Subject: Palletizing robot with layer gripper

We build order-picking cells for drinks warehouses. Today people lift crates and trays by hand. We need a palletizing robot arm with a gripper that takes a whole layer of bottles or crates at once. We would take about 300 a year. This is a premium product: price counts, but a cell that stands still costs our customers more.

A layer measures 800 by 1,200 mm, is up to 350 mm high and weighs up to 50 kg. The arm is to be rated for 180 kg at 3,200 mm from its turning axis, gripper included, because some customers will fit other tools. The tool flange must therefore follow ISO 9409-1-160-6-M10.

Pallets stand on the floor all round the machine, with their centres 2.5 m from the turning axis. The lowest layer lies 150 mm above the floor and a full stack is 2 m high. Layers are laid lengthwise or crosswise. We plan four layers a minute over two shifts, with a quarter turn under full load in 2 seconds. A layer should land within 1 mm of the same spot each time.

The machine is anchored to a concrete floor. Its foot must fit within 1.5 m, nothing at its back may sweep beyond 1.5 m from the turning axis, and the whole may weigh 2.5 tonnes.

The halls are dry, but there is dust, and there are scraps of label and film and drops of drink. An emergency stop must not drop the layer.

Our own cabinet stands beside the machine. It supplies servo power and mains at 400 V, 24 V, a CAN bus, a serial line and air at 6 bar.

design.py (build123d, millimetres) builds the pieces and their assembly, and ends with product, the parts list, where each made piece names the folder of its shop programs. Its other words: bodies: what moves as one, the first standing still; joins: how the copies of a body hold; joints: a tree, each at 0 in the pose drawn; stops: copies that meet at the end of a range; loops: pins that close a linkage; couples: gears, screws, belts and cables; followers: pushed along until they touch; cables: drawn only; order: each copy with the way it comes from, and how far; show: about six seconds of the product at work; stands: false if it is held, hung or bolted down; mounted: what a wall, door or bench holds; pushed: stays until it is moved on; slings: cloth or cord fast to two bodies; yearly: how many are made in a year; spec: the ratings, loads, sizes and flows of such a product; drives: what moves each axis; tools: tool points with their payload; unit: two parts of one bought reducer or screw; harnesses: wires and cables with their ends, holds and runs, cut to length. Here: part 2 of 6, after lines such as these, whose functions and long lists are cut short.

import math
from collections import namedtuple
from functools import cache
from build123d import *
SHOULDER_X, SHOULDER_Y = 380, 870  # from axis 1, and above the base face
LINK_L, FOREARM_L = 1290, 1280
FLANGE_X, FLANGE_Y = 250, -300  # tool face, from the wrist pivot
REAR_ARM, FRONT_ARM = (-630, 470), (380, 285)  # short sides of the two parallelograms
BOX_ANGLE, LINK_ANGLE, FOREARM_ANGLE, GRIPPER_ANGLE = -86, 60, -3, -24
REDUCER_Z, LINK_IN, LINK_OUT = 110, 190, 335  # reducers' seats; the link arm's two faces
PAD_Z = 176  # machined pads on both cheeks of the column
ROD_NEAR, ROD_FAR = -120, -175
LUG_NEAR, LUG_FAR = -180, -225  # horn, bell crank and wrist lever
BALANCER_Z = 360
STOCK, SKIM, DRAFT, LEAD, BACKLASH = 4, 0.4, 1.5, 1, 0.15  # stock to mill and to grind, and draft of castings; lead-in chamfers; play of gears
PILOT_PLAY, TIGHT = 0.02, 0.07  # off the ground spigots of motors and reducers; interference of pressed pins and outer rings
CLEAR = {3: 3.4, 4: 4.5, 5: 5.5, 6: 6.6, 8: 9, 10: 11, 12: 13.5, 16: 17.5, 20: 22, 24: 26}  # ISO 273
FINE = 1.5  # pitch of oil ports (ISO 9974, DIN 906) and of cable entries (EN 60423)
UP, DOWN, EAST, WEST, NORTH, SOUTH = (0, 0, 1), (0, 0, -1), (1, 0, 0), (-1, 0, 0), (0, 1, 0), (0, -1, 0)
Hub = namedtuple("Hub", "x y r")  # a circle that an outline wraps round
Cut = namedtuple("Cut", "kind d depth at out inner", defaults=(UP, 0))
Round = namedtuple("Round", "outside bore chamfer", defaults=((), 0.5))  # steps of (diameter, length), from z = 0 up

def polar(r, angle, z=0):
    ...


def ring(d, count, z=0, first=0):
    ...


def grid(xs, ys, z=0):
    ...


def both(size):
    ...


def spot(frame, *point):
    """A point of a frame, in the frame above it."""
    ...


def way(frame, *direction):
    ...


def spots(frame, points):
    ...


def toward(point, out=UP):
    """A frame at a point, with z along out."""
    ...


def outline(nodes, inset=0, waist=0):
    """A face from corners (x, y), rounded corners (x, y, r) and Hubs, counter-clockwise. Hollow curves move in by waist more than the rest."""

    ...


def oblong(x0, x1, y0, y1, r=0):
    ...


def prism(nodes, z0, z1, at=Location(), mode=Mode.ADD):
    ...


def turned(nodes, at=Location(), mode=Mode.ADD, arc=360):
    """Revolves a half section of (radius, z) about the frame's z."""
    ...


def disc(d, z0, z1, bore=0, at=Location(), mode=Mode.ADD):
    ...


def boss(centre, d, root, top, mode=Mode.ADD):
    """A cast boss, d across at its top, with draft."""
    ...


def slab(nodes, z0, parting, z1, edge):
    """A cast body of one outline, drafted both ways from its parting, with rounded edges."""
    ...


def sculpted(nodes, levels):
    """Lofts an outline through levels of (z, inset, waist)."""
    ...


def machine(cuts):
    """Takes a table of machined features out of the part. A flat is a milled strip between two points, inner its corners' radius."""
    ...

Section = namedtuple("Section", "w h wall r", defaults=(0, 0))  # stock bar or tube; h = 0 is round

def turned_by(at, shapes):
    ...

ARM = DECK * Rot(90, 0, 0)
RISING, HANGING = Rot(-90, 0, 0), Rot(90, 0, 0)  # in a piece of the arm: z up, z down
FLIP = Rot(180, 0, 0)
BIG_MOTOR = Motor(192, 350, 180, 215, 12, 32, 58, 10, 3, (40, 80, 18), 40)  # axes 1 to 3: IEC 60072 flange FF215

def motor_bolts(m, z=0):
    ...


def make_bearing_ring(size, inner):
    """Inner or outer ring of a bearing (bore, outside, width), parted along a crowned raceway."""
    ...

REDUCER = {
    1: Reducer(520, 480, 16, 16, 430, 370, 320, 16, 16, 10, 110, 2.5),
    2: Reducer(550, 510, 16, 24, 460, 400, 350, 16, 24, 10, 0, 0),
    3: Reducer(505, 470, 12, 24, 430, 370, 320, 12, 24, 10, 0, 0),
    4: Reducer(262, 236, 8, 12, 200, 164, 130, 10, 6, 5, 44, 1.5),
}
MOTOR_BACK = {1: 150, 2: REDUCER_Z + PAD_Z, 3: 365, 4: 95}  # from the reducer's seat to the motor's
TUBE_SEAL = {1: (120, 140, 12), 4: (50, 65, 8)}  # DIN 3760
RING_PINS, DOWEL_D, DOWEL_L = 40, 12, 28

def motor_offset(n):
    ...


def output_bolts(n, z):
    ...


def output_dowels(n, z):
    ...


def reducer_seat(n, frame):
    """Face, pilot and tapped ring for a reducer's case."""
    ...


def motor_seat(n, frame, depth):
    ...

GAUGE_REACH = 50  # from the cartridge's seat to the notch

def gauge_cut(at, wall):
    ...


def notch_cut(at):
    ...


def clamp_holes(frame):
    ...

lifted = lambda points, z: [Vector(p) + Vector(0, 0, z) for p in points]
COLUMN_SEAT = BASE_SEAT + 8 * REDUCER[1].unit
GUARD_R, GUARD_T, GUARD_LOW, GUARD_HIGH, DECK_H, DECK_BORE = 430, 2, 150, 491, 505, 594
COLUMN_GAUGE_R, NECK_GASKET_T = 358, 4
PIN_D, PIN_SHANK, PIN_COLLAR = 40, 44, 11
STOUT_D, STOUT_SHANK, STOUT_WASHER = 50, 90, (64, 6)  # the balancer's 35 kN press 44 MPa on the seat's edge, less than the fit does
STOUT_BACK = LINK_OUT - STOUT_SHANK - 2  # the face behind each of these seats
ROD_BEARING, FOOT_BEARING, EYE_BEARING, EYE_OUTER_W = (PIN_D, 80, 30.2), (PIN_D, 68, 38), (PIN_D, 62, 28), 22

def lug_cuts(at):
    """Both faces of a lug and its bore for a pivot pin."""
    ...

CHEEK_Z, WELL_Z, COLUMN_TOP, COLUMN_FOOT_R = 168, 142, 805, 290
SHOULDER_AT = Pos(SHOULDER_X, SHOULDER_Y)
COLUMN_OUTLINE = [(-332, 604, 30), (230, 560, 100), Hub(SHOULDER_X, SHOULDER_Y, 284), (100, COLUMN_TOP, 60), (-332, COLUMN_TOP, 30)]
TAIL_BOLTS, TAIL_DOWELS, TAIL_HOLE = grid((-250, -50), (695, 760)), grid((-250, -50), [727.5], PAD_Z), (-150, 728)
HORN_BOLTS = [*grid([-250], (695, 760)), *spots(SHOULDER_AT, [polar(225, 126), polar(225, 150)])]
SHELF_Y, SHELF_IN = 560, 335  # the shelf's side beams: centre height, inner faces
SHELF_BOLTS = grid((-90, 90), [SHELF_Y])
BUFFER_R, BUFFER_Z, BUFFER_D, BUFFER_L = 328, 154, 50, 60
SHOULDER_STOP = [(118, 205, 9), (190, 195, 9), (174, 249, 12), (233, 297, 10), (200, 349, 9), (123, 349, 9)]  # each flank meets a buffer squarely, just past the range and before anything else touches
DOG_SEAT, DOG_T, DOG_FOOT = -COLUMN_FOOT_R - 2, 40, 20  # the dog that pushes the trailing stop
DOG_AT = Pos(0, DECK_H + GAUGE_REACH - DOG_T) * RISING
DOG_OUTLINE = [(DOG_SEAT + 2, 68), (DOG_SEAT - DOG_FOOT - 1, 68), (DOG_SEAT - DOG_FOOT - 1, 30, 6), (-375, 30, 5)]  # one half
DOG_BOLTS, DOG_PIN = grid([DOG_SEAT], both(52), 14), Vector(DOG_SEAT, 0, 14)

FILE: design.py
DOG_PAD = Cut("flat", DOG_T + 6, SKIM, spots(DOG_AT, grid([DOG_SEAT], both(71), DOG_T / 2)), WEST, 1)
DOG_FACES = [Cut("flat", DOG_T + 4, 2, grid([DOG_SEAT], both(80), DOG_T / 2), EAST), Cut("spot", 26, 1, [p - Vector(DOG_FOOT, 0) for p in DOG_BOLTS], WEST)]
COLUMN_GAUGE = toward((-COLUMN_GAUGE_R, DECK_H + GAUGE_REACH, 0), NORTH)
DOG_CUTS = [Cut("drill", CLEAR[16], DOG_FOOT, DOG_BOLTS, EAST), Cut("ream", 16, 21, [DOG_PIN], EAST), *gauge_cut(DOG_AT.inverse() * COLUMN_GAUGE, DOG_T)]
LINK_GAUGE, LINK_MASTERED = Pos(190, 255, 232), 8  # on the link arm, and its angle when the pin finds the notch
REDUCER_AT = {1: Pos(0, COLUMN_SEAT) * HANGING, 2: SHOULDER_AT * Pos(0, 0, REDUCER_Z), 3: Pos(0, 0, REDUCER_Z), 4: Pos(FLANGE_X, FLANGE_Y + 65) * HANGING}
MOTOR_AT = {n: REDUCER_AT[n] * Pos(side * motor_offset(n), 0, -MOTOR_BACK[n]) * Rot(0, 0, turn) for n, side, turn in ((1, -1, 180), (2, 0, 90), (3, 0, 180), (4, 1, 0))}
TRUNK_CLAMP = Pos(-25, COLUMN_TOP - 8, -157) * RISING * Rot(0, 0, 90)  # where the cables from axis 1 leave the well
COLUMN_FOOT_CUTS = [*reducer_seat(1, REDUCER_AT[1]), Cut("seat", TUBE_SEAL[1][1], 18, [(0, 620, 0)], SOUTH, 128)]
COLUMN_WELL_CUTS = motor_seat(1, MOTOR_AT[1], 8)
COLUMN_CLAMP_CUTS = [Cut("flat", 50, 12, spots(TRUNK_CLAMP, grid([0], both(62))), NORTH), Cut("tap", 8, 16, clamp_holes(TRUNK_CLAMP), NORTH)]
OIL_PORTS = [toward(spot(SHOULDER_AT, polar(195, a, -CHEEK_Z)), DOWN) for a in (80, 270)] + [toward((-COLUMN_FOOT_R, 566, 0), WEST), toward((60, 654, 70), NORTH)]


def cheek_cuts(side):
    out = (0, 0, side)
    return [Cut("flat", 118, STOCK, grid((-300, -10 if side > 0 else -200), [728], side * PAD_Z), out), Cut("spot", 50, STOCK, lifted(SHELF_BOLTS, side * SHELF_IN), out),
            Cut("tap", 16, 28, lifted(SHELF_BOLTS, side * SHELF_IN), out), Cut("thread", 20, PAD_Z - WELL_Z, lifted(TAIL_BOLTS if side > 0 else HORN_BOLTS[:2], side * PAD_Z), out),
            *[Cut("tap", 20, 34, lifted(HORN_BOLTS[2:], -PAD_Z), out)] * (side < 0)]


def port_cuts(ports):
    return [Cut("thread", 16, 36, [p.position], way(p, UP), FINE) for p in ports]


COLUMN_CLAMPING = [*(Cut("drill", 8, 40, grid(range(-280, -30, 30), [662], side * CHEEK_Z), (0, 0, side)) for side in (1, -1)),
                   Cut("drill", 8, 80, [(-301, 654, z) for y in (65, 80, 95, 110) for z in both(y)], NORTH)]  # hold it on the mill, then drain the well
REST_Y, RELIEF_Y = 1215, 1140
COLUMN_REST = Cut("flat", 96, STOCK, [(SHOULDER_X + 163, REST_Y, z) for z in (-45, 197)], NORTH)  # it stands on this face of the stop while its foot is milled
STOP_RELIEF = Cut("flat", 130, REST_Y - RELIEF_Y, [(SHOULDER_X + 172, RELIEF_Y, z) for z in (-45, 92)], NORTH)  # lets the folded forearm pass
COLUMN_NEAR_CUTS = reducer_seat(2, REDUCER_AT[2])
COLUMN_JIG_CUTS = [*port_cuts(OIL_PORTS), Cut("ream", 20, 21, TAIL_DOWELS), Cut("tap", 16, 24, spots(DOG_AT, DOG_BOLTS), WEST), Cut("ream", 16, 21, [spot(DOG_AT, DOG_PIN)], WEST),
                   notch_cut(SHOULDER_AT * Rot(0, 0, LINK_MASTERED) * LINK_GAUGE)]
COLUMN_FAR_CUTS = [Cut("face", 74, STOCK, lifted(HORN_BOLTS[2:], -PAD_Z), DOWN), *motor_seat(2, MOTOR_AT[2], 8)]


@cache
def column_skin():
    with BuildPart() as part:
        slab(COLUMN_OUTLINE, -CHEEK_Z, 0, CHEEK_Z, 14)
        turned([(0, REDUCER_Z + STOCK), (372, REDUCER_Z + STOCK, 8), (378, 200), (0, 200)], SHOULDER_AT, Mode.SUBTRACT)  # room for the buffers
        turned([(0, COLUMN_SEAT - STOCK), (COLUMN_FOOT_R, COLUMN_SEAT - STOCK), (COLUMN_FOOT_R, 605, 40), (235, 644, 40), (0, 652)], RISING)
        slab(*turned_by(SHOULDER_AT, [SHOULDER_STOP]), -30, 0, LINK_GAUGE.position.Z - GAUGE_REACH, 3)
        prism(oblong(DOG_SEAT - SKIM, DOG_SEAT + 20, -70, 70, 2), -2, DOG_T + 2, DOG_AT)
        for side in (1, -1):
            pad = sorted((side * (CHEEK_Z - 2), side * (PAD_Z + STOCK)))
            slab(oblong(-284, -18 if side > 0 else -216, 670, 785, 20), pad[0], side * (CHEEK_Z - 2), pad[1], 2)
            for p in SHELF_BOLTS:
                boss(p, 46, side * 230, side * (SHELF_IN + STOCK))
        boss(SHOULDER_AT.position, 254, 10 - CHEEK_Z, -PAD_Z - STOCK)
        for p in HORN_BOLTS[2:]:
            boss(p, 66, 10 - CHEEK_Z, -PAD_Z - STOCK)
    return part.part


@cache
def column_core():
    seat_1, seat_2 = REDUCER[1].spigot / 2, REDUCER[2].spigot / 2
    with BuildPart() as part:
        turned(oblong(150, 262, -WELL_Z, 70, 10), SHOULDER_AT)
        turned([(0, 540), (280, 540), (280, 608), (244, 636), (0, 636)], RISING, Mode.SUBTRACT)  # walls between the three rooms
        prism([(0, 600), (230, 600), (94, 810), (0, 810)], -CHEEK_Z, CHEEK_Z, mode=Mode.SUBTRACT)
        prism([(-100, 654), (180, 654), (80, 800, 200), (70, 900), (-100, 900)], -WELL_Z, 92)  # the well, ahead of the motor
        prism([(-100, 654), (50, 654), (-8, 800, 200), (-14, 900), (-100, 900)], 0, WELL_Z)
        prism(oblong(-312, -22, *both(WELL_Z), 25), 654, 900, RISING)
        turned([(0, 440), (320, 440), (320, COLUMN_SEAT - STOCK), (seat_1 - STOCK, COLUMN_SEAT - STOCK), (seat_1 - STOCK, 525), (seat_1 + 3, 525), (seat_1 + 3, 542, 6),
                (266, 542, 12), (266, 602, 20), (240, 620, 20), (64, 620), (64, 660), (0, 660)], RISING)  # gear room of axis 1
        disc(BIG_MOTOR.spigot - 2 * STOCK, -10, 45, at=MOTOR_AT[1])
        turned([(0, 240), (288, 240), (288, REDUCER_Z + STOCK), (seat_2 - STOCK, REDUCER_Z + STOCK), (seat_2 - STOCK, 85), (seat_2 + 3, 85), (seat_2 + 3, 20), (226, 10), (226, -WELL_Z, 20),
                (86, -WELL_Z), (86, -230), (0, -230)], SHOULDER_AT)  # gear room of axis 2
        disc(90, 120, 220, at=Pos(*TAIL_HOLE))
        disc(32, -70, 240, at=SHOULDER_AT * Pos(168, 310))  # through the stop
        for p in HORN_BOLTS[2:]:  # these bosses keep two threads out of the oil
            boss(p, 32, -WELL_Z - 1, 15 - WELL_Z, Mode.SUBTRACT)
    return part.part


def make_column():
    with BuildPart() as part:
        add(column_skin())
        add(column_core(), mode=Mode.SUBTRACT)
        machine(COLUMN_FOOT_CUTS + COLUMN_WELL_CUTS + COLUMN_CLAMP_CUTS + COLUMN_NEAR_CUTS + COLUMN_FAR_CUTS + cheek_cuts(1) + cheek_cuts(-1) + COLUMN_CLAMPING + [COLUMN_REST, STOP_RELIEF, DOG_PAD] + COLUMN_JIG_CUTS)
    return part.part


def dog_blank():
    with BuildPart() as part:
        prism(DOG_OUTLINE + [(x, -y, *r) for x, y, *r in DOG_OUTLINE[::-1]], 0, DOG_T)
    return part.part


def make_stop_dog():
    blank = dog_blank()
    with BuildPart() as part:
        add(blank)
        machine(DOG_FACES + DOG_CUTS)
    return part.part


def make_oil_plug(d):
    with BuildPart() as part:
        disc(d, -0.75 * d, 2)
        with BuildSketch(Plane.XY.offset(2)):
            RegularPolygon(d / 4, 6, major_radius=False)
        extrude(amount=1 - d / 2, mode=Mode.SUBTRACT)
    return part.part


# The tail that carries the balancer is bolted on, so that the column fits the mill
BALANCER_PIVOT, BALANCER_EYE = (-490, 750), (-15, 188)  # on the column; on the link arm
TAIL_OUT = 236  # 57 thick: 64 MPa under the balancer's pull; four M20 carry it by friction, and a round and a diamond pin locate it
TAIL_OUTLINE = [Hub(*BALANCER_PIVOT, 68), (-440, 668, 60), (-330, 600, 50), (-240, 660, 60), (-12, 660, 20), (-12, 815, 20), (-260, 825, 200)]
TAIL_BACK_CUTS = [Cut("flat", 124, STOCK, grid((-305, 0), [731], PAD_Z), DOWN)]
TAIL_CLAMPING = [(-350, 680, TAIL_OUT), (-350, 780, TAIL_OUT), (-200, 803, TAIL_OUT), (-100, 803, TAIL_OUT)]  # holes that hold the casting on the mill
TAIL_BOLT_CUTS = [Cut("drill", 8, 60, TAIL_CLAMPING), Cut("drill", CLEAR[20], 66, lifted(TAIL_BOLTS, TAIL_OUT))]
TAIL_DOWEL_CUTS = [Cut("ream", 20, 21, TAIL_DOWELS, DOWN)]
TAIL_FRONT_CUTS = [Cut("face", 110, STOCK, [(*BALANCER_PIVOT, LINK_OUT)]), Cut("seat", STOUT_D, LINK_OUT - STOUT_BACK + 1, [(*BALANCER_PIVOT, LINK_OUT)]),
                   Cut("spot", 33, 16, lifted(TAIL_BOLTS, TAIL_OUT - 14))]


def cast_hole(centre, d, parting):
    turned([(0, -100), (d / 2 + 5, -100), (d / 2, 0), (d / 2 + 5, 100), (0, 100)], Pos(*centre, parting), Mode.SUBTRACT)


@cache
def tail_skin():
    with BuildPart() as part:
        slab(TAIL_OUTLINE, PAD_Z + 3, 196, TAIL_OUT, 8)
        slab(oblong(-284, -24, 672, 790, 20), PAD_Z - STOCK, PAD_Z + 5, PAD_Z + 5, 2)
        boss(BALANCER_PIVOT, 92, TAIL_OUT - 10, LINK_OUT + STOCK)
        cast_hole(TAIL_HOLE, 96, 196)
    return part.part


def tail_core():
    with BuildPart() as part:
        turned([(0, 130), (36, 130), (36, STOUT_BACK, 3), (16, STOUT_BACK), (16, 380), (0, 380)], Pos(*BALANCER_PIVOT))
    return part.part


def make_tail():
    core = tail_core()
    with BuildPart() as part:
        add(tail_skin())
        add(core, mode=Mode.SUBTRACT)
        machine(TAIL_BOLT_CUTS + TAIL_BACK_CUTS + TAIL_FRONT_CUTS + TAIL_DOWEL_CUTS)
    return part.part


HORN_PIVOT = (SHOULDER_X + REAR_ARM[0], SHOULDER_Y + REAR_ARM[1])
LUG_PARTING = -205
HORN_OUTLINE = [Hub(*HORN_PIVOT, 72), (-385, 980, 300), (-370, 660, 40), (-205, 660, 30), (-205, 800, 150), (-255, 930, 150), (-215, 1030, 150), (-245, 1275, 16),
                (-160, 1105, 400), (-40, 985, 300), (190, 925, 30), (315, 1060, 30), (270, 1115, 30), (150, 1085, 150), (0, 1175, 500)]
CONVERTER_BOX = Pos(-330, 880, LUG_FAR - 2) * FLIP  # on the horn's far face
CONVERTER_FEET = grid([0], both(80))
HORN_CLAMPING = [(-335, 700, LUG_FAR - 2), (80, 1020, LUG_FAR - 2), (-305, 1100, LUG_FAR - 2)]  # holes that hold the casting on the mill
HORN_BOLT_CUTS = [Cut("drill", 8, 46, HORN_CLAMPING, DOWN), Cut("drill", CLEAR[20], 56, lifted(HORN_BOLTS, LUG_FAR - 2), DOWN), Cut("tap", 6, 14, spots(CONVERTER_BOX, CONVERTER_FEET), DOWN)]
HORN_CUTS = [Cut("spot", 50, STOCK, lifted(HORN_BOLTS, -PAD_Z)), *lug_cuts([HORN_PIVOT]), Cut("spot", 33, 8, lifted(HORN_BOLTS, LUG_FAR + 4), DOWN)]


@cache
def horn_skin():
    with BuildPart() as part:
        slab(HORN_OUTLINE, LUG_FAR - 2, LUG_PARTING, LUG_NEAR - 4, 7)
        slab([(-200, 1200, 8), (-62, 1180, 8), (-70, 1298, 8), (-200, 1298, 8)], LUG_PARTING - 12, LUG_PARTING, LUG_PARTING + 8, 3)  # transport lug
        boss(HORN_PIVOT, 90, LUG_PARTING, LUG_NEAR + STOCK)
        for p in HORN_BOLTS:
            boss(p, 47, LUG_PARTING, STOCK - PAD_Z)
        for panel in ([(-355, 1000, 16), (-255, 1020, 16), (-272, 1250, 16), (-318, 1250, 16)], [(-205, 1250, 14), (-135, 1120, 300), (-25, 1010, 200), (110, 975, 16), (120, 1065, 16), (-20, 1155, 400), (-175, 1285, 14)]):
            add(Solid.extrude_taper(Pos(0, 0, -LUG_NEAR) * outline(panel), (0, 0, 20), 20).mirror(Plane.XY), mode=Mode.SUBTRACT)
    return part.part


def make_horn():
    with BuildPart() as part:
        add(horn_skin())
        machine(HORN_BOLT_CUTS + HORN_CUTS)
    return part.part


# ---------------------------------------------------------------- Link arm
LINK_PARTING, LINK_WEB, LINK_SEAT, LINK_BOSS_END = 226, 228, 230, 302
LINK_OUTLINE = [Hub(0, 0, 258), (430, -180, 900), (880, -180, 900), Hub(LINK_L, 0, 237), (880, 180, 900), (430, 180, 900)]
LINK_LEVELS = [(197, 14, 10), (199, 8, 7), (204, 3, 3), (212, 0.5, 0), (LINK_PARTING, 0, 0), (280, 1.5, 0), (292, 2, 2), (304, 2.5, 8), (316, 3, 18), (325, 6, 26), (331, 11, 30), (334, 16, 33), (LINK_OUT, 22, 35)]
LINK_ROOM_LEVELS = [(213, 28, 4), (217, 19, 2), (228, 15, 0), (284, 16, 0), (300, 18, 9), (314, 21, 24), (319, 28, 32)]
LINK_HUBS = {2: (0, 217, 230), 3: (LINK_L, 197, 262)}  # for each reducer: x, radius of the recess, the opening
CORE_HOLES, CORE_HOLE_D = (450, 850), 110
LINK_CLAMPS = [Pos(x, -15, LINK_OUT) for x in (304, 1008)]
LINK_BANDS = [Pos(x, 122, LINK_OUT) for x in (272, 966)]
LINK_SPARES = grid((565, 710), [-84], LINK_OUT)  # screws that close the spare bracket holes
BUFFERS = [toward((25, -BUFFER_R, BUFFER_Z), EAST), toward((55, BUFFER_R - 8, BUFFER_Z), EAST)]
EYE_LOBE_D = 124


def link_bolts(n, z):
    bolts = spots(Pos(LINK_HUBS[n][0], 0), output_bolts(n, z))
    return [p for p in bolts if (p - Vector(*BALANCER_EYE, z)).length > EYE_LOBE_D / 2 + 20]


# Longer than any mill of the shop: its lands are ground, and dowels locate the reducers
LINK_LANDS = [*(Cut("spot", REDUCER[n].out_circle + 44, SKIM, [(x, 0, LINK_IN)], DOWN) for n, (x, *_) in LINK_HUBS.items()), Cut("spot", 70, SKIM, [(*BALANCER_EYE, LINK_OUT)])]
LINK_VENT = Cut("drill", 40, 18, [(LINK_L / 2, 0, LINK_LEVELS[0][0])], DOWN)
LINK_SEATS = [Cut("spot", REDUCER[n].out_bolt + 14, SKIM, link_bolts(n, LINK_SEAT)) for n in LINK_HUBS]  # under the screws' heads
LINK_DOWELS = [p for n, (x, *_) in LINK_HUBS.items() for p in spots(Pos(x, 0), output_dowels(n, LINK_IN))]  # at each hub a round and a diamond pin
LINK_BOSSES = [p for at in LINK_CLAMPS for p in clamp_holes(at)] + [at.position for at in LINK_BANDS]  # behind the threads of clamps and bands
LINK_CUTS = [*(Cut("drill", CLEAR[REDUCER[n].out_bolt], 44, link_bolts(n, LINK_IN), DOWN) for n in LINK_HUBS), Cut("ream", DOWEL_D, DOWEL_L / 2 + 1, LINK_DOWELS, DOWN),
             Cut("hone", STOUT_D, LINK_OUT - STOUT_BACK + 2, [(*BALANCER_EYE, LINK_OUT + 1)]), *gauge_cut(LINK_GAUGE, 43),
             Cut("tap", 8, 16, [p for at in LINK_CLAMPS for p in clamp_holes(at)]), Cut("tap", 10, 18, [at.position for at in LINK_BANDS]), Cut("thread", 12, 17, LINK_SPARES),
             Cut("tap", 10, 18, [at.position for at in BUFFERS], EAST)]


@cache
def link_skin():
    with BuildPart() as part:
        sculpted(LINK_OUTLINE, LINK_LEVELS)
        for at, side in zip(BUFFERS, (-1, 1)):
            x = at.position.X + 2.2
            slab([(x, side * 225, 8), (x, side * 360, 8), (x - 50, side * 352, 30), (-150, side * 190, 8)][::side], LINK_PARTING, LINK_PARTING, 280, 5)
            slab([(x - 1, side * 284, 8), (x - 1, side * 357, 8), (x - 47, side * 348, 30), (x - 98, side * 284, 8)][::side], BUFFER_Z - 32, LINK_PARTING, LINK_PARTING, 4)
        x, y, top = LINK_GAUGE.position
        slab([(x - 45, y - 50, 6), (x + 45, y - 60, 6), Hub(x, y, 15)], LINK_IN + 1, LINK_PARTING, top, 3)
        for at in LINK_BANDS:
            boss(at.position, 40, 280, LINK_OUT)
        for n, (x, r, opening) in LINK_HUBS.items():
            land = REDUCER[n].out_circle / 2
            turned([(0, LINK_WEB), (r - 5, LINK_WEB, 12), (r, LINK_OUT - 14, 25), (r + 20, LINK_OUT + 3), (0, LINK_OUT + 3)], Pos(x, 0), Mode.SUBTRACT)
            turned([(land - 19, LINK_IN - SKIM), (land + 19, LINK_IN - SKIM), (land + 22, 200), (land - 22, 200)], Pos(x, 0))
            cast_hole((x, 0), opening, LINK_PARTING)
        turned([(0, LINK_WEB - 2), (EYE_LOBE_D / 2 + 3, LINK_WEB - 2), (EYE_LOBE_D / 2, LINK_OUT - 2, 10), (0, LINK_OUT - 2)], Pos(*BALANCER_EYE))
        boss(BALANCER_EYE, 66, LINK_OUT - 3, LINK_OUT + SKIM)
        add([Pos(p.X, p.Y, LINK_WEB - 1) * Solid.make_cone(seat.d / 2 - 0.5, seat.d / 2 - 1, LINK_SEAT + SKIM - LINK_WEB + 1) for seat in LINK_SEATS for p in seat.at])
    return part.part


@cache
def link_core():
    with BuildPart() as part:
        sculpted(LINK_OUTLINE, LINK_ROOM_LEVELS)
        prism(oblong(95, LINK_L - 80, -300, 300), LINK_IN, LINK_OUT, mode=Mode.INTERSECT)
        for x, r, _ in LINK_HUBS.values():
            disc(2 * r + 26, LINK_IN, LINK_OUT, at=Pos(x, 0), mode=Mode.SUBTRACT)
        for x in CORE_HOLES:
            disc(CORE_HOLE_D, 140, 220, at=Pos(x, 0))
        turned([(0, 140), (38, 140), (38, STOUT_BACK, 4), (18, STOUT_BACK), (16, LINK_OUT - 20), (0, LINK_OUT - 20)], Pos(*BALANCER_EYE))
        for at, side in zip(BUFFERS, (-1, 1)):  # the buffers' posts are hollow
            turned([(0, 60), (15, 60), (12, 268, 8), (0, 268)], Pos(at.position.X - 42, side * 312))
        for p in LINK_BOSSES:
            boss(p, 30, LINK_OUT, LINK_BOSS_END, Mode.SUBTRACT)
    return part.part


def make_link_arm():
    with BuildPart() as part:
        add(link_skin())
        add(link_core(), mode=Mode.SUBTRACT)
        machine([*LINK_LANDS, *LINK_SEATS, *LINK_CUTS, LINK_VENT])
    return part.part


def make_buffer():
    with BuildPart() as part:
        turned([(0, -16), (5, -16), (5, 0), (BUFFER_D / 2 - 0.5, 0), (BUFFER_D / 2 - 0.5, BUFFER_L, 6), (0, BUFFER_L)])
    return part.part


def make_core_cap():
    r = CORE_HOLE_D / 2
    with BuildPart() as part:
        turned([(0, 0), (r - 3.5, 0), (r - 3.5, -12), (r - 1.5, -12), (r - 1.5, 0), (r + 10, 0), (r + 8, 2), (0, 2)])
    return part.part


# ---------------------------------------------------------------- Forearm
FOREARM_OUTLINE = [Hub(0, 0, 286), (700, -86, 1500), Hub(FOREARM_L, 0, 84), (700, 86, 1500)]
FOREARM_SIDE, FOREARM_TAPER, FOREARM_WALL, FOREARM_EDGE = 100, 1, 8, 20  # half width at the elbow; degrees toward the tip
FOREARM_INNER_EDGE, COLLAR_ROOT = 10, FOREARM_WALL / 2  # radii inside the shell
BOND = 0.1
HUB_D, HUB_BACK, SLEEVE_D, SLEEVE_HALF, BUSH_D, BUSH_HALF = 505, -106, 110, 82, 24, 98
BUSHES = grid([330], both(70)) + grid([970], both(36))
WRIST_BEARING, CRANK_BEARING = (50, 80, 20), (160, 220, 25)
ADAPTER_PILOT, AXLE_PILOT, SLIP_PLAY = 90, 70, 0.02  # the crank's inner ring, the motor adapter and the wrist axles slide on, and screws then clamp them
TIP_SLEEVE = Round([(SLEEVE_D, 2 * SLEEVE_HALF)], [(WRIST_BEARING[1] - TIGHT, 20), (72, 2 * SLEEVE_HALF - 40), (WRIST_BEARING[1] - TIGHT, 20)], LEAD)
BUSH_CUTS = [Cut("tap", 8, 20, [(0, 0, 0)], DOWN), Cut("tap", 8, 20, [(0, 0, 2 * BUSH_HALF)])]
SHELL_OPENINGS = [(Vector(), HUB_D), (Vector(FOREARM_L, 0), SLEEVE_D), *((p, BUSH_D) for p in BUSHES)]
STALK_ANGLE, STALK, STALK_L = 97, Section(30, 0, 8), 85  # the hose saddle's stalk above the hub; the oil plug lies as far round below
HUB_CAST_R, PORT_WINDOW = HUB_D / 2 + 4.5, STALK.w + 2
HUB_PORTS = [toward(polar(HUB_CAST_R, side * STALK_ANGLE), polar(1, side * STALK_ANGLE)) for side in (1, -1)]
TRUNNION_END = LUG_FAR + 0.2
ADAPTER_BOLTS = ring(120, 6)
HUB_FILLERS = [toward(p, DOWN) for p in ring(410, 3, HUB_BACK, 45)]  # filler, level and vent; their pilot holes hold the casting on the machines
# A dog on the hub's back meets a buffer on the bell crank just past each limit of the forearm; the buffers' posts stand clear of both rods' swing
FOREARM_LIMITS, FOREARM_OVERRUN = (19, -110), 1
DOG_ANGLE, DOG_R, DOG_HALF, DOG_END = 85, 162, 30, LUG_NEAR + 3
CRANK_GAUGE = toward(polar(DOG_R + 8, DOG_ANGLE, DOG_END - GAUGE_REACH), DOWN)  # finds its notch with the forearm level


def forearm_half(inset=0, edge=FOREARM_EDGE):
    half = Solid.extrude_taper(outline(FOREARM_OUTLINE, inset), (0, 0, FOREARM_SIDE + 20), 2)
    half = half.split(Plane((0, 0, FOREARM_SIDE - inset), z_dir=Vector(UP).rotate(Axis.Y, FOREARM_TAPER)), Keep.BOTTOM)
    return half.fillet(edge, half.faces().sort_by(Axis.Z)[-1].edges())


def make_forearm_shell():
    with BuildPart() as room:
        add(forearm_half(FOREARM_WALL, FOREARM_INNER_EDGE))
        for p, d in SHELL_OPENINGS:  # collars that the inserts are bonded in
            boss(p, d + 14, FOREARM_SIDE + 10, FOREARM_SIDE - 32 - round(p.X * math.tan(math.radians(FOREARM_TAPER))), Mode.SUBTRACT)
        side = room.faces().filter_by(Plane.XY.rotated((0, FOREARM_TAPER, 0)))[0]
        fillet([edge for root in side.inner_wires() for edge in root.edges()], COLLAR_ROOT)
    with BuildPart() as part:
        add(forearm_half())
        add(room.part, mode=Mode.SUBTRACT)
        for p, d in SHELL_OPENINGS:
            top = FOREARM_SIDE + 1 - round((p.X - d / 2) * math.tan(math.radians(FOREARM_TAPER)))
            turned([(0, top - 50), (d / 2 + BOND + 0.5, top - 50), (d / 2 + BOND, top), (0, top)], Pos(p), Mode.SUBTRACT)
        for at in HUB_PORTS:
            disc(PORT_WINDOW, 8, 40, at=at, mode=Mode.SUBTRACT)
    return part.part


HUB_NEAR_CUTS = [reducer_seat(3, REDUCER_AT[3])[0]._replace(d=HUB_D + 20), reducer_seat(3, REDUCER_AT[3])[1], Cut("spigot", HUB_D + 20, 48, [(0, 0, REDUCER_Z - 48)], UP, HUB_D)]
HUB_FAR_CUTS = [Cut("face", 190, STOCK + 1, [(0, 0, TRUNNION_END)], DOWN, 70), Cut("spigot", 190, 25, [(0, 0, LUG_FAR + CRANK_BEARING[2])], DOWN, CRANK_BEARING[0] - SLIP_PLAY),
                Cut("seat", ADAPTER_PILOT, 6, [(0, 0, TRUNNION_END)], DOWN, 70), Cut("spigot", HUB_D + 20, 48, [(0, 0, -62)], DOWN, HUB_D)]
HUB_JIG_CUTS = [reducer_seat(3, REDUCER_AT[3])[2], Cut("tap", 10, 22, lifted(ADAPTER_BOLTS, TRUNNION_END), DOWN),
                Cut("tap", 12, 23, [HUB_PORTS[0].position], way(HUB_PORTS[0], UP)), *port_cuts(HUB_PORTS[1:] + HUB_FILLERS), notch_cut(CRANK_GAUGE)]


@cache
def hub_skin():
    r = HUB_D / 2 + 2
    with BuildPart() as part:
        turned([(0, LUG_FAR - 3), (87, LUG_FAR - 3), (91, HUB_BACK - 4, 12), (r, HUB_BACK + 2, 4), (HUB_CAST_R, 0), (r, REDUCER_Z + STOCK), (0, REDUCER_Z + STOCK)])
        slab(*turned_by(Rot(0, 0, DOG_ANGLE), [oblong(DOG_R - 28, DOG_R + 28, *both(DOG_HALF + 1), 6)]), DOG_END, HUB_BACK + 6, HUB_BACK + 6, 3)
    return part.part


@cache
def hub_core():
    seat = REDUCER[3].spigot / 2
    with BuildPart() as part:
        turned([(0, -280), (35, -280), (35, -185), (66, -175, 10), (66, HUB_BACK + 20, 15), (238, HUB_BACK + 20, 15), (238, 55, 10), (seat + 3, 72, 6), (seat + 3, 85), (seat - STOCK, 85), (seat - STOCK, 160), (0, 160)])
        for at in HUB_PORTS:
            disc(44, -35, 0, at=at, mode=Mode.SUBTRACT)
    return part.part


def make_elbow_hub():
    with BuildPart() as part:
        add(hub_skin())
        add(hub_core(), mode=Mode.SUBTRACT)
        machine(HUB_NEAR_CUTS + HUB_FAR_CUTS + HUB_JIG_CUTS)
    return part.part


# The adapter carries motor 3 and clamps the crank's bearing; z = 0 is the motor's face
ADAPTER_T = MOTOR_BACK[3] - REDUCER_Z + LUG_FAR
MOTOR_ADAPTER = Round([(250, ADAPTER_T - 10), (180, 10), (ADAPTER_PILOT - SLIP_PLAY, 5)], [(BIG_MOTOR.spigot, 6), (60, ADAPTER_T - 1)], LEAD)
ADAPTER_CUTS = [Cut("thread", 12, ADAPTER_T - 10, motor_bolts(BIG_MOTOR), DOWN), Cut("drill", CLEAR[10], ADAPTER_T - 6, lifted(ADAPTER_BOLTS, 6), DOWN),
                Cut("thread", 8, ADAPTER_T - 10, ring(230, 4), DOWN),  # for jacking screws
                Cut("spot", 18, 11, lifted(ADAPTER_BOLTS, 17), DOWN)]

# ---------------------------------------------------------------- Bell crank and rods
CRANK_OUTLINE = [Hub(0, 0, 160), (260, 170, 300), Hub(*FRONT_ARM, 62), Hub(*REAR_ARM, 66), (-600, 365, 120), (-390, 280, 500)]
CRANK_RING_BOLTS, CRANK_RING_T = ring(276, 12), 8
CRANK_PANEL = [(-500, 440, 22), (-340, 290, 300), (-200, 160, 22), (0, 215, 300), (170, 165, 22), (290, 300, 22)]  # lightening, on the far side
CRANK_NEAR_CUTS = lug_cuts([FRONT_ARM, REAR_ARM])
CRANK_FAR_CUTS = [Cut("face", 304, STOCK, [(0, 0, LUG_FAR)], DOWN, 200), Cut("seat", CRANK_BEARING[1] - TIGHT, CRANK_BEARING[2], [(0, 0, LUG_FAR)], DOWN, 200)]

CRANK_STOPS = [(Rot(0, 0, DOG_ANGLE + limit + FOREARM_OVERRUN * side), side) for limit, side in zip(FOREARM_LIMITS, (1, -1))]
CRANK_BUFFERS = [at * toward((DOG_R, side * (DOG_HALF + BUFFER_L), DOG_END + 28), (0, -side, 0)) for at, side in CRANK_STOPS]
CRANK_JIG_CUTS = [Cut("tap", 6, 14, lifted(CRANK_RING_BOLTS, LUG_FAR), DOWN), *gauge_cut(CRANK_GAUGE, 44), *(Cut("tap", 10, 18, [at.position], way(at, UP)) for at in CRANK_BUFFERS)]
CRANK_CLAMPING = Cut("drill", 8, 44, [(x, y, LUG_NEAR - 4) for x, y in ((-545, 440), (-180, 45), (130, 130), (305, 270))])  # holes that hold the casting on the machine


@cache
def crank_skin():
    with BuildPart() as part:
        slab(CRANK_OUTLINE, LUG_FAR - 2, LUG_PARTING, LUG_NEAR - 4, 10)
        slab([(-322, 120, 10), (-215, 105, 10), (-190, 260, 10), (-270, 225, 30)], LUG_PARTING - 14, LUG_PARTING, LUG_NEAR - 1, 5)  # backs the upper buffer's post
        for at, side in CRANK_STOPS:
            face, out = DOG_HALF + BUFFER_L - 1.4, DOG_R + 28
            post = [(DOG_R - 30, face, 7), (out, face, 7), (out - 15, face + 60, 20), (DOG_R - 45, face + 60, 10)]
            lug = [(120, 10, 12), (out + 2, face - 12, 30), (out - 12, face + 63, 22), (30, face + 63, 12)]
            for nodes, z0, z1, edge in ((post, LUG_PARTING, HUB_BACK - 12, 4), (lug, LUG_FAR + 2, LUG_NEAR - 6, 6)):
                slab(*turned_by(at, [[(x, side * y, r) for x, y, r in nodes][::side]]), z0, LUG_PARTING, z1, edge)
        for p in (FRONT_ARM, REAR_ARM):
            boss(p, 90, LUG_PARTING, LUG_NEAR + STOCK)
        add(Solid.extrude_taper(Pos(0, 0, LUG_FAR - 3) * outline(CRANK_PANEL), (0, 0, 22), 20), mode=Mode.SUBTRACT)
        cast_hole((0, 0), 202, LUG_PARTING)
    return part.part


def make_bell_crank():
    with BuildPart() as part:
        add(crank_skin())
        machine([CRANK_CLAMPING, *CRANK_NEAR_CUTS, *CRANK_FAR_CUTS, *CRANK_JIG_CUTS])
    return part.part


def make_crank_ring():
    with BuildPart() as part:
        disc(298, 0, CRANK_RING_T, 204)
        machine([Cut("drill", CLEAR[6], CRANK_RING_T, lifted(CRANK_RING_BOLTS, CRANK_RING_T))])
    return part.part


ROD_EYE_R, ROD_PARTING = 74, -150
RODS = {"rear": (LINK_L, 96), "front": (FOREARM_L, 64)}  # length, depth of the shank


def rod_cuts(which):
    eyes, deep = grid((0, RODS[which][0]), [0], ROD_NEAR), ROD_NEAR - LUG_NEAR - PIN_COLLAR
    return [Cut("face", 130, STOCK, eyes, UP, 60), Cut("seat", ROD_BEARING[1], deep, eyes, UP, 64)]


def rod_clamping(which):
    """Holes that hold the casting on the machine"""
    length = RODS[which][0]
    return Cut("drill", 8, ROD_NEAR - ROD_FAR, grid((88, length / 2, length - 88), [0], ROD_NEAR - 4))


@cache
def rod_skin(which):
    length, half = RODS[which][0], RODS[which][1] / 2
    nodes = [Hub(0, 0, ROD_EYE_R), (170, -half, 350), (length - 170, -half, 350), Hub(length, 0, ROD_EYE_R), (length - 170, half, 350), (170, half, 350)]
    with BuildPart() as part:
        slab(nodes, ROD_FAR, ROD_PARTING, ROD_NEAR - 4, 11)
        add(Solid.extrude_taper(Pos(0, 0, ROD_FAR - 1) * outline(oblong(110, length - 110, *both(half - 15), 14)), (0, 0, 25), 12), mode=Mode.SUBTRACT)
        for x in (0, length):
            boss((x, 0), 116, ROD_PARTING, ROD_NEAR + 3)
            cast_hole((x, 0), 66, ROD_PARTING)
    return part.part


def make_rod(which):
    with BuildPart() as part:
        add(rod_skin(which))
        machine([rod_clamping(which), *rod_cuts(which)])
    return part.part


# ---------------------------------------------------------------- Wrist
WRIST_SIDE, WRIST_GAP, AXLE_FACE = 112, 86, 110
WRIST_OUTLINE = [Hub(0, 0, 94), (125, -125, 60), (140, -215, 18), (405, -215, 18), (430, -170, 60), (520, -85, 150), (560, 25, 300), (582, 175, 100), (440, 256, 60), (285, 250, 80), (90, 120, 200)]
WRIST_WINDOW = [(185, -60, 30), (440, -110, 110), (520, 20, 200), (535, 170, 70), (385, 228, 90), (185, 90, 40)]
WRIST_STRUT_Y = 110  # above the far window a strut passes under the rod's eye, and ties the lever to the pivot
WRIST_FAR_WINDOW = [(225, -68, 30), *WRIST_WINDOW[1:3], (529, WRIST_STRUT_Y, 30), (225, WRIST_STRUT_Y, 40)]
AXLE_BOLTS, SHIM_T = ring(110, 12, 0, 15), 0.5  # the shim under each axle is picked to preload the tapered rollers
WRIST_AXLE = Round([(WRIST_BEARING[0], 20), (60, 3), (AXLE_PILOT - SLIP_PLAY, AXLE_FACE + SHIM_T - SLEEVE_HALF - 3), (140, 10)], [(30, 44 + SHIM_T), (56, 14)], LEAD)
AXLE_L = sum(length for _, length in WRIST_AXLE.outside)
AXLE_CUTS = [Cut("drill", CLEAR[8], 10, lifted(AXLE_BOLTS, AXLE_L))]
WRIST_FOOT_CUTS = [*reducer_seat(4, REDUCER_AT[4]), Cut("seat", TUBE_SEAL[4][1], 14, [(FLANGE_X, -166, 0)], SOUTH, 56)]
WRIST_WELL_CUTS = [Cut("flat", 130, STOCK, spots(MOTOR_AT[4], grid(both(65), [0])), NORTH), *motor_seat(4, MOTOR_AT[4], 8)[1:]]
WRIST_LEVER_CUTS = [Cut("face", 70, STOCK, [(*FRONT_ARM, LUG_FAR)], DOWN), Cut("seat", PIN_D, LUG_NEAR - LUG_FAR + 3, [(*FRONT_ARM, LUG_FAR)], DOWN)]
WRIST_CLAMP = Pos(150, -45, WRIST_SIDE)
WRIST_COVER_T, WRIST_COVER_SCREWS = 1.5, [(207, -30), (207, 80), (480, 140)]  # the cover lines the far cheek; the driver comes through the near window
SHELF_SCREWS = grid([543], (100, 125), WRIST_SIDE)  # of the gland shelf
WRIST_COLLAR_CUTS = [Cut("spot", 50, 4, [(*FRONT_ARM, LUG_NEAR)])]
WRIST_DRAINS = [Cut("drill", 8, 35, [(x, -185, z) for x, y in ((372, 84), (381, 68), (386, 85), (394, 76)) for z in both(y)], NORTH)]  # they also hold it on the mill
WRIST_CLAMPING = [Cut("drill", 8, WRIST_SIDE - WRIST_GAP, lifted([*grid((140, 156), (-66, -30)), (250, 180), (285, 195)], side * WRIST_SIDE), (0, 0, side)) for side in (1, -1)]
WRIST_PORT = toward((FLANGE_X, -176, -135), DOWN)  # filler and level: the oil stands half way up the spur gears' teeth
UNION_AT, UNION_H, UNION_SPIGOT, UNION_SCREW = Pos(FLANGE_X, -136) * RISING, 80, 24, (-45, 0)  # air and bus cross axis 4 in a rotary union, untwisted
GAUGE_BRACKET_T, WRIST_GAUGE = 12, toward((FLANGE_X, FLANGE_Y + 16, -100 - GAUGE_REACH), DOWN)
GAUGE_PAD = WRIST_GAUGE.position.Z + GAUGE_BRACKET_T
GAUGE_SCREWS = grid([FLANGE_X + x for x in both(12)], [-222], GAUGE_PAD)
GAUGE_BRACKET_CUTS = [Cut("thread", 8, GAUGE_BRACKET_T, [(FLANGE_X, WRIST_GAUGE.position.Y, 0)], DOWN), Cut("sunk", CLEAR[6], GAUGE_BRACKET_T, lifted(GAUGE_SCREWS, -GAUGE_PAD), DOWN, 13.44)]
WRIST_JIG_CUTS = [*port_cuts([WRIST_PORT]), Cut("tap", 8, 16, clamp_holes(WRIST_CLAMP)), Cut("tap", 6, 13, SHELF_SCREWS), Cut("thread", 6, WRIST_SIDE - WRIST_GAP, lifted(WRIST_COVER_SCREWS, -WRIST_SIDE), DOWN),
                  Cut("tap", 6, 14, [spot(UNION_AT, UNION_SCREW)], NORTH), Cut("tap", 6, 15, GAUGE_SCREWS, DOWN)]


def axle_cuts(side):
    out, face = (0, 0, side), side * AXLE_FACE
    return [Cut("face", 146, 16, [(0, 0, face)], out, 60), Cut("seat", AXLE_PILOT, AXLE_FACE - WRIST_GAP + 1, [(0, 0, face)], out, 60), Cut("tap", 8, 16, lifted(AXLE_BOLTS, face), out)]


@cache
def wrist_skin():
    with BuildPart() as part:
        slab(WRIST_OUTLINE, -WRIST_SIDE, 0, WRIST_SIDE, 12)
        turned([(0, -239), (135, -239), (135, -140, 60), (90, -85), (0, -85)], Pos(FLANGE_X, 0) * RISING)
        turned([(0, -124), (87, -124, 8), (89, -80), (89, 80), (87, 124, 8), (0, 124)])
        slab([Hub(*FRONT_ARM, 52), (420, 195, 40), (500, 90, 20), (562, 100, 20), (560, 185, 60)], LUG_FAR - 1.5, -90, -90, 8)  # lever
        slab(oblong(FLANGE_X - 24, FLANGE_X + 24, -234, -209, 5), GAUGE_PAD, -WRIST_SIDE, -WRIST_SIDE, 2)
    return part.part


@cache
def wrist_core():
    seat = REDUCER[4].spigot / 2
    with BuildPart() as part:
        prism([(-140, -140), (60, -140), (140, -118, 20), (180, -136, 20), (440, -136, 10), (503, -76, 130), (543, 28, 280), (562, 168, 80), (440, 234), (440, 360), (-140, 360)], *both(WRIST_GAP))
        prism(WRIST_WINDOW, 0, 170)
        prism(WRIST_FAR_WINDOW, -WRIST_SIDE - 2, 0)
        prism([(300, 70), (528, 70), (528, 160, 40), (470, 235), (470, 360), (300, 360)], LUG_NEAR - 12, -WRIST_SIDE)  # room for the rod's eye
        boss(FRONT_ARM, 64, LUG_NEAR - 13, LUG_NEAR + 1.5, Mode.SUBTRACT)
        prism([(250, 245), (330, 204, 40), (440, 204, 40), (470, 235), (470, 360), (250, 360)], -WRIST_SIDE - 1, -WRIST_GAP + 4)
        turned([(0, -290), (150, -290), (150, -239), (seat - STOCK, -239), (seat - STOCK, -222), (seat + 2, -222), (seat + 2, -166, 8), (28, -166), (28, -130), (0, -130)], Pos(FLANGE_X, 0) * RISING)
        turned([(0, -10), (51, -10), (51, 36, 6), (26, 40), (26, 56, 6), (0, 56)], MOTOR_AT[4])
        disc(60, -160, 160)
        for side in (1, -1):
            disc(40, -185, -120, at=Pos(380, 0, side * 78) * RISING)
            disc(34, -152, -110, at=Pos(172, 0, side * 68) * RISING)
    return part.part


def make_axle_shim():
    with BuildPart() as part:
        disc(140, 0, SHIM_T, 72)
        machine([Cut("drill", CLEAR[8], SHIM_T, lifted(AXLE_BOLTS, SHIM_T))])
    return part.part


def make_gauge_bracket():
    with BuildPart() as part:
        prism([Hub(FLANGE_X, WRIST_GAUGE.position.Y, 11), (FLANGE_X + 22, -236, 6), (FLANGE_X + 22, -211, 4), (FLANGE_X - 22, -211, 4), (FLANGE_X - 22, -236, 6)], 0, GAUGE_BRACKET_T)
        machine(GAUGE_BRACKET_CUTS)
    return part.part


def make_wrist_housing():
    with BuildPart() as part:
        add(wrist_skin())
        add(wrist_core(), mode=Mode.SUBTRACT)
        machine(WRIST_FOOT_CUTS + WRIST_WELL_CUTS + axle_cuts(1) + axle_cuts(-1) + WRIST_LEVER_CUTS + WRIST_COLLAR_CUTS + WRIST_DRAINS + WRIST_CLAMPING + WRIST_JIG_CUTS)
    return part.part


# Tool face to ISO 9409-1-160-6-M10, on z = 0
TOOL_BOLTS, TOOL_DOWEL = ring(160, 6, 0, 30), polar(80, 0)  # the pin lies midway between two threads
OUTPUT_TURN = Rot(0, 0, 15)  # the reducer's screws lie clear of both
TOOL_FLANGE = Round([(200, 29)], [(100, 8), (REDUCER[4].hollow, 17), (REDUCER[4].out, 4)])
TOOL_FLANGE_CUTS = [Cut("spot", 18, 11, spots(OUTPUT_TURN, output_bolts(4, 11)), DOWN), Cut("drill", CLEAR[10], 25, spots(OUTPUT_TURN, output_bolts(4, 0)), DOWN),
                    Cut("thread", 10, 29, TOOL_BOLTS, DOWN), Cut("ream", 10, 11, [TOOL_DOWEL], DOWN), notch_cut(HANGING * Pos(-FLANGE_X, -FLANGE_Y) * WRIST_GAUGE)]

# ---------------------------------------------------------------- Hydropneumatic balancer: x from the pivot to the eye
# The accumulators are charged to 95 bar. With the link arm upright, oil is pumped in until the gauge shows 106 bar, which leaves 0.2 l in them.
# Leaning out to level draws the rod by 219 and moves 0.46 l more: 165 bar, 35 kN, 6.3 kNm at the shoulder. The oil is let off before a pin is freed.
STRETCH = spot(SHOULDER_AT * Rot(0, 0, LINK_ANGLE), BALANCER_EYE) - Vector(BALANCER_PIVOT)
BALANCER = ARM * Pos(*BALANCER_PIVOT, BALANCER_Z) * Rot(0, 0, math.degrees(math.atan2(STRETCH.Y, STRETCH.X)))
ALONG = Plane((0, 0, 0), DOWN, EAST).location  # round pieces of the balancer: z along it, y up, x toward the column
CYLINDER, CYLINDER_BORE, CYLINDER_FROM, CYLINDER_L = Section(80, 0, 9), 63, 115, 320  # the piston is still free when the buffer is squeezed by 40
CYLINDER_FLANGE_T, SEAL_LEAD = 19.6, (1.5, 2.6)  # ground flush with the tube after welding; the cones that lead the seals in
PISTON_ROD, PISTON_ROD_L, EYE_NECK, EYE_T = Section(36, 0), 440, 70, 30
HEAD_FROM, HEAD_T = CYLINDER_FROM + CYLINDER_L, 60
HEAD_BOLTS = grid(both(40), both(40))
ROD_LINE = [(PISTON_ROD.w / 2 - SEAL_LEAD[0], 0), (PISTON_ROD.w / 2, SEAL_LEAD[1]), (PISTON_ROD.w / 2, PISTON_ROD_L)]
BORE_LINE = [(CYLINDER_BORE / 2, 0), (CYLINDER_BORE / 2, CYLINDER_L - SEAL_LEAD[1]), (CYLINDER_BORE / 2 + SEAL_LEAD[0], CYLINDER_L)]
PORT_SPOT = 1  # ports to ISO 9974-1, each with a spot face for its sealing ring
ACCUMULATORS, ACCUMULATOR_D, ACCUMULATOR_L = grid((0, 135), [185], PORT_SPOT), 124, 330
PISTON = Round([(CYLINDER_BORE - 0.5, 40)], [(CLEAR[16], 40)])
PISTON_GROOVES = [(CYLINDER_BORE - 3, 4, 10), (CYLINDER_BORE - 8, 14, 26), (CYLINDER_BORE - 3, 30, 36)]  # the seal between two guide rings
PISTON_ROD_CUTS = [Cut("tap", 16, 30, [(0, 0, 0)], DOWN), Cut("tap", 16, 30, [(0, 0, PISTON_ROD_L)])]
ROD_FLATS = [Cut("flat", 22, 3, grid(both(24), [side * 16], PISTON_ROD_L - 20), (0, side, 0)) for side in (1, -1)]  # for a 32 spanner
FOOT_FACE = FOOT_BEARING[2] / 2  # two rows of rollers in the foot keep the cylinder from rolling over
FOOT_RING_T, FOOT_SCREWS = 4, ring(96, 6, 0, 30)
FOOT_CUTS = [Cut("face", 118, STOCK, [(0, 0, FOOT_FACE)], UP, 56), Cut("seat", FOOT_BEARING[1] - TIGHT, FOOT_BEARING[2], [(0, 0, FOOT_FACE)], UP, 58)]
FOOT_END_CUTS = [Cut("face", 150, STOCK, [(CYLINDER_FROM, 0, 0)], EAST)]
FOOT_JIG_CUTS = [Cut("tap", 5, 10, lifted(FOOT_SCREWS, FOOT_FACE)), Cut("blind", 5, 22, [(CYLINDER_FROM, -20, 0)], EAST), Cut("blind", 5, 34, [(CYLINDER_FROM - 18, -51, 0)], SOUTH)]
EYE_TIGHT = 0.03  # ISO 286 M7: a tighter seat would pinch the lined bearing
ROD_EYE_CUTS = [Cut("seat", EYE_BEARING[1] - EYE_TIGHT, EYE_T, [(0, 0, EYE_T)], UP, 50), Cut("face", 56, 3, [(-EYE_NECK, 0, EYE_T / 2)], WEST), Cut("tap", 16, 26, [(-EYE_NECK, 0, EYE_T / 2)], WEST)]
CYLINDER_FLANGE_CUTS = [Cut("thread", 12, CYLINDER_FLANGE_T, lifted(HEAD_BOLTS, CYLINDER_FLANGE_T))]
ROD_BUSH, ROD_WIPER, SCREW_SEAL = (PISTON_ROD.w + 0.06, 40, 15), (PISTON_ROD.w, 44, 4), (16.7, 24, 1.5)
HEAD_BACK_CUTS = [Cut("pocket", 76, 2.4, [(0, 0, 0)], DOWN), Cut("pocket", 52, 28, [(0, 0, 0)], DOWN),
                  Cut("seat", 46, 10, [(0, 0, 28)], DOWN), Cut("seat", ROD_BUSH[1], ROD_BUSH[2], [(0, 0, 38)], DOWN), Cut("pocket", 37, 7, [(0, 0, 38 + ROD_BUSH[2])], DOWN),
                  Cut("spot", 42, PORT_SPOT, ACCUMULATORS, DOWN)]
HEAD_FRONT_CUTS = [Cut("seat", *ROD_WIPER[1:], [(0, 0, HEAD_T)])]
HEAD_TOP, STRAP_T, STRAP_SCREWS = 230, 6, grid((40, 96), [0], 45)
HEAD_BOLT_CUTS = [Cut("drill", CLEAR[12], HEAD_T, HEAD_BOLTS, DOWN), Cut("tap", 6, 12, spots(Pos(0, HEAD_TOP), STRAP_SCREWS), NORTH)]
HEAD_PORTS = [toward((0, HEAD_TOP - PORT_SPOT, 22), NORTH), toward((PORT_SPOT - 55, 185, 22), WEST)]  # filling valve and gauge, at the ends of the two oil ways
HEAD_SPOTS = [Cut("spot", 28, PORT_SPOT, [at.position], way(at, UP)) for at in HEAD_PORTS]
HEAD_OIL_CUTS = [Cut("tap", 20, 16, ACCUMULATORS, DOWN, FINE),
                 *(Cut(kind, d, depth, [spot(at, 0, 0, -start)], way(at, UP), FINE * (kind == "tap")) for at, length in zip(HEAD_PORTS, (210, 190))
                   for kind, d, start, depth in (("tap", 16, 0, 16), ("blind", 10, 19, 111), ("blind", 8, 130, length - 130)))]
HEAD_CLAMPING = Cut("drill", 8, HEAD_T, [*grid(both(35), [100]), (68, 212, 0), (68, 158, 0)], DOWN)  # hold it on the mill


@cache
def cylinder_foot_skin():
    with BuildPart() as part:
        slab([Hub(0, 0, 66), (100, -46, 8), (100, 46, 8)], -22, 0, 22, 6)
        slab(oblong(70, CYLINDER_FROM + STOCK, -51, 51, 6), -50, 0, 50, 4)
        cast_hole((0, 0), 59, 0)
    return part.part


def make_cylinder_foot():
    with BuildPart() as part:
        add(cylinder_foot_skin())
        machine(FOOT_CUTS + FOOT_END_CUTS + FOOT_JIG_CUTS)
    return part.part


def make_cylinder_tube():
    with BuildPart() as part:
        turned([(CYLINDER.w / 2, 0), (CYLINDER.w / 2, CYLINDER_L), *BORE_LINE[::-1]])
    return part.part


def make_cylinder_flange():
    with BuildPart() as part:
        prism(oblong(-55, 55, -55, 55, 14), 0, CYLINDER_FLANGE_T)
        disc(CYLINDER.w + 0.4, 0, CYLINDER_FLANGE_T, mode=Mode.SUBTRACT)
        machine(CYLINDER_FLANGE_CUTS)
    return part.part


HEAD_OUTLINE = [(-55, -55, 14), (55, -55, 14), (55, 140, 30), (175, 140, 30), (175, HEAD_TOP, 30), (-55, HEAD_TOP, 14)]
EYE_OUTLINE = [(-EYE_NECK - 2, -19), (-45, -19, 15), Hub(0, 0, 44), (-45, 19, 15), (-EYE_NECK - 2, 19)]


def make_cylinder_head():
    with BuildPart() as part:
        prism(HEAD_OUTLINE, 0, HEAD_T)
        machine([HEAD_CLAMPING, *HEAD_BOLT_CUTS, *HEAD_BACK_CUTS, *HEAD_FRONT_CUTS, *HEAD_SPOTS, *HEAD_OIL_CUTS])
    return part.part


def make_rod_eye():
    with BuildPart() as part:
        prism(EYE_OUTLINE, 0, EYE_T)
        machine(ROD_EYE_CUTS)
    return part.part


def make_accumulator():
    r, end = ACCUMULATOR_D / 2, ACCUMULATOR_L
    with BuildPart() as part:
        turned([(0, -14), (10, -14), (10, 0), (18, 0), (18, 3), (24, 3), (24, 30), (36, 32), (36, 65, 10), (r, 95, 50), (r, end - 60, 50), (16, end - 22, 8), (16, end), (0, end)])
        with BuildSketch(Plane.XY.offset(3)):
            RegularPolygon(25, 6, major_radius=False)
        extrude(amount=20)
    return part.part


def make_port_fitting(d, height):
    """A hexagon on an M16 stud, under a round cap or case."""
    with BuildPart() as part:
        with BuildSketch():
            RegularPolygon(11, 6, major_radius=False)
        extrude(amount=10)
        turned([(0, -12), (8, -12), (8, 10), (d / 2, 10), (d / 2, height, 2), (d / 2 - 4, height), (d / 2 - 4, height - 1), (0, height - 1)])
    return part.part


def make_foot_ring():
    with BuildPart() as part:
        disc(114, 0, FOOT_RING_T, FOOT_BEARING[1] - 10)
        machine([Cut("drill", CLEAR[5], FOOT_RING_T, lifted(FOOT_SCREWS, FOOT_RING_T))])
    return part.part


def make_eye_outer_ring():
    with BuildPart() as part:
        add(make_bearing_ring(EYE_BEARING, False))
        disc(EYE_BEARING[1] + 1, *(EYE_BEARING[2] / 2 + z for z in both(EYE_OUTER_W / 2)), mode=Mode.INTERSECT)
    return part.part


def make_plain_ring(bore, outside, width):
    with BuildPart() as part:
        disc(outside, 0, width, bore)
    return part.part


# ---------------------------------------------------------------- Hose rail on the forearm, and the wrist's cable bracket
RAIL, RAIL_L, RAIL_POST_AT, RAIL_POST_L, RAIL_SPACER_L, BRACKET_T = Section(40, 40, 3), 980, 595, 382, 20, 12
RAIL_AT = Pos(317, 262, BUSH_HALF - RAIL_SPACER_L - RAIL.w / 2) * Rot(0, 0, -8.5)
RAIL_FEET = (24, 660)
RAIL_POST_CUTS = [Cut("drill", CLEAR[12], 3, [(-RAIL.w / 2, 0, RAIL_POST_L - 20)], WEST), Cut("drill", 22, 3, [(RAIL.w / 2, 0, RAIL_POST_L - 20)], EAST)]
FOREARM_CLAMPS = [Pos(502, 98, BUSH_HALF + BRACKET_T) * Rot(0, 0, -13), Pos(1076, -7, BUSH_HALF + BRACKET_T) * Rot(0, 0, -8)]
BRACKETS = [[(308, -92, 15), (352, -92, 15), (352, 50, 20), (510, 30, 15), (538, 155, 15), (362, 175, 20), (362, 276, 4), (318, 280, 4), (308, 100)],
            [(948, -58, 15), (1088, -74, 15), (1104, 60, 15), (992, 60, 15), (992, 182, 4), (948, 186, 4)]]
BRACKET_CUTS = [[Cut("thread", 8, BRACKET_T, clamp_holes(Pos(0, 0, -BUSH_HALF) * at))] for at in FOREARM_CLAMPS]
GLAND_SHELF_Y, GLAND_SHELF_T, WRIST_GLANDS = 68, 5, {"bus": (445, 12), "air": (485, 16), "spare": (520, 12)}  # x, thread
GLAND_SHELF_CUTS = [Cut("thread", d, GLAND_SHELF_T, [(x, GLAND_SHELF_Y + GLAND_SHELF_T, WRIST_SIDE + 30)], NORTH, FINE) for x, d in WRIST_GLANDS.values()]


def make_rail_bracket(k):
    with BuildPart() as part:
        prism(BRACKETS[k], 0, BRACKET_T)
        machine([Cut("drill", CLEAR[8], BRACKET_T, lifted(BUSHES[2 * k:2 * k + 2], BRACKET_T)), *BRACKET_CUTS[k]])
    return part.part
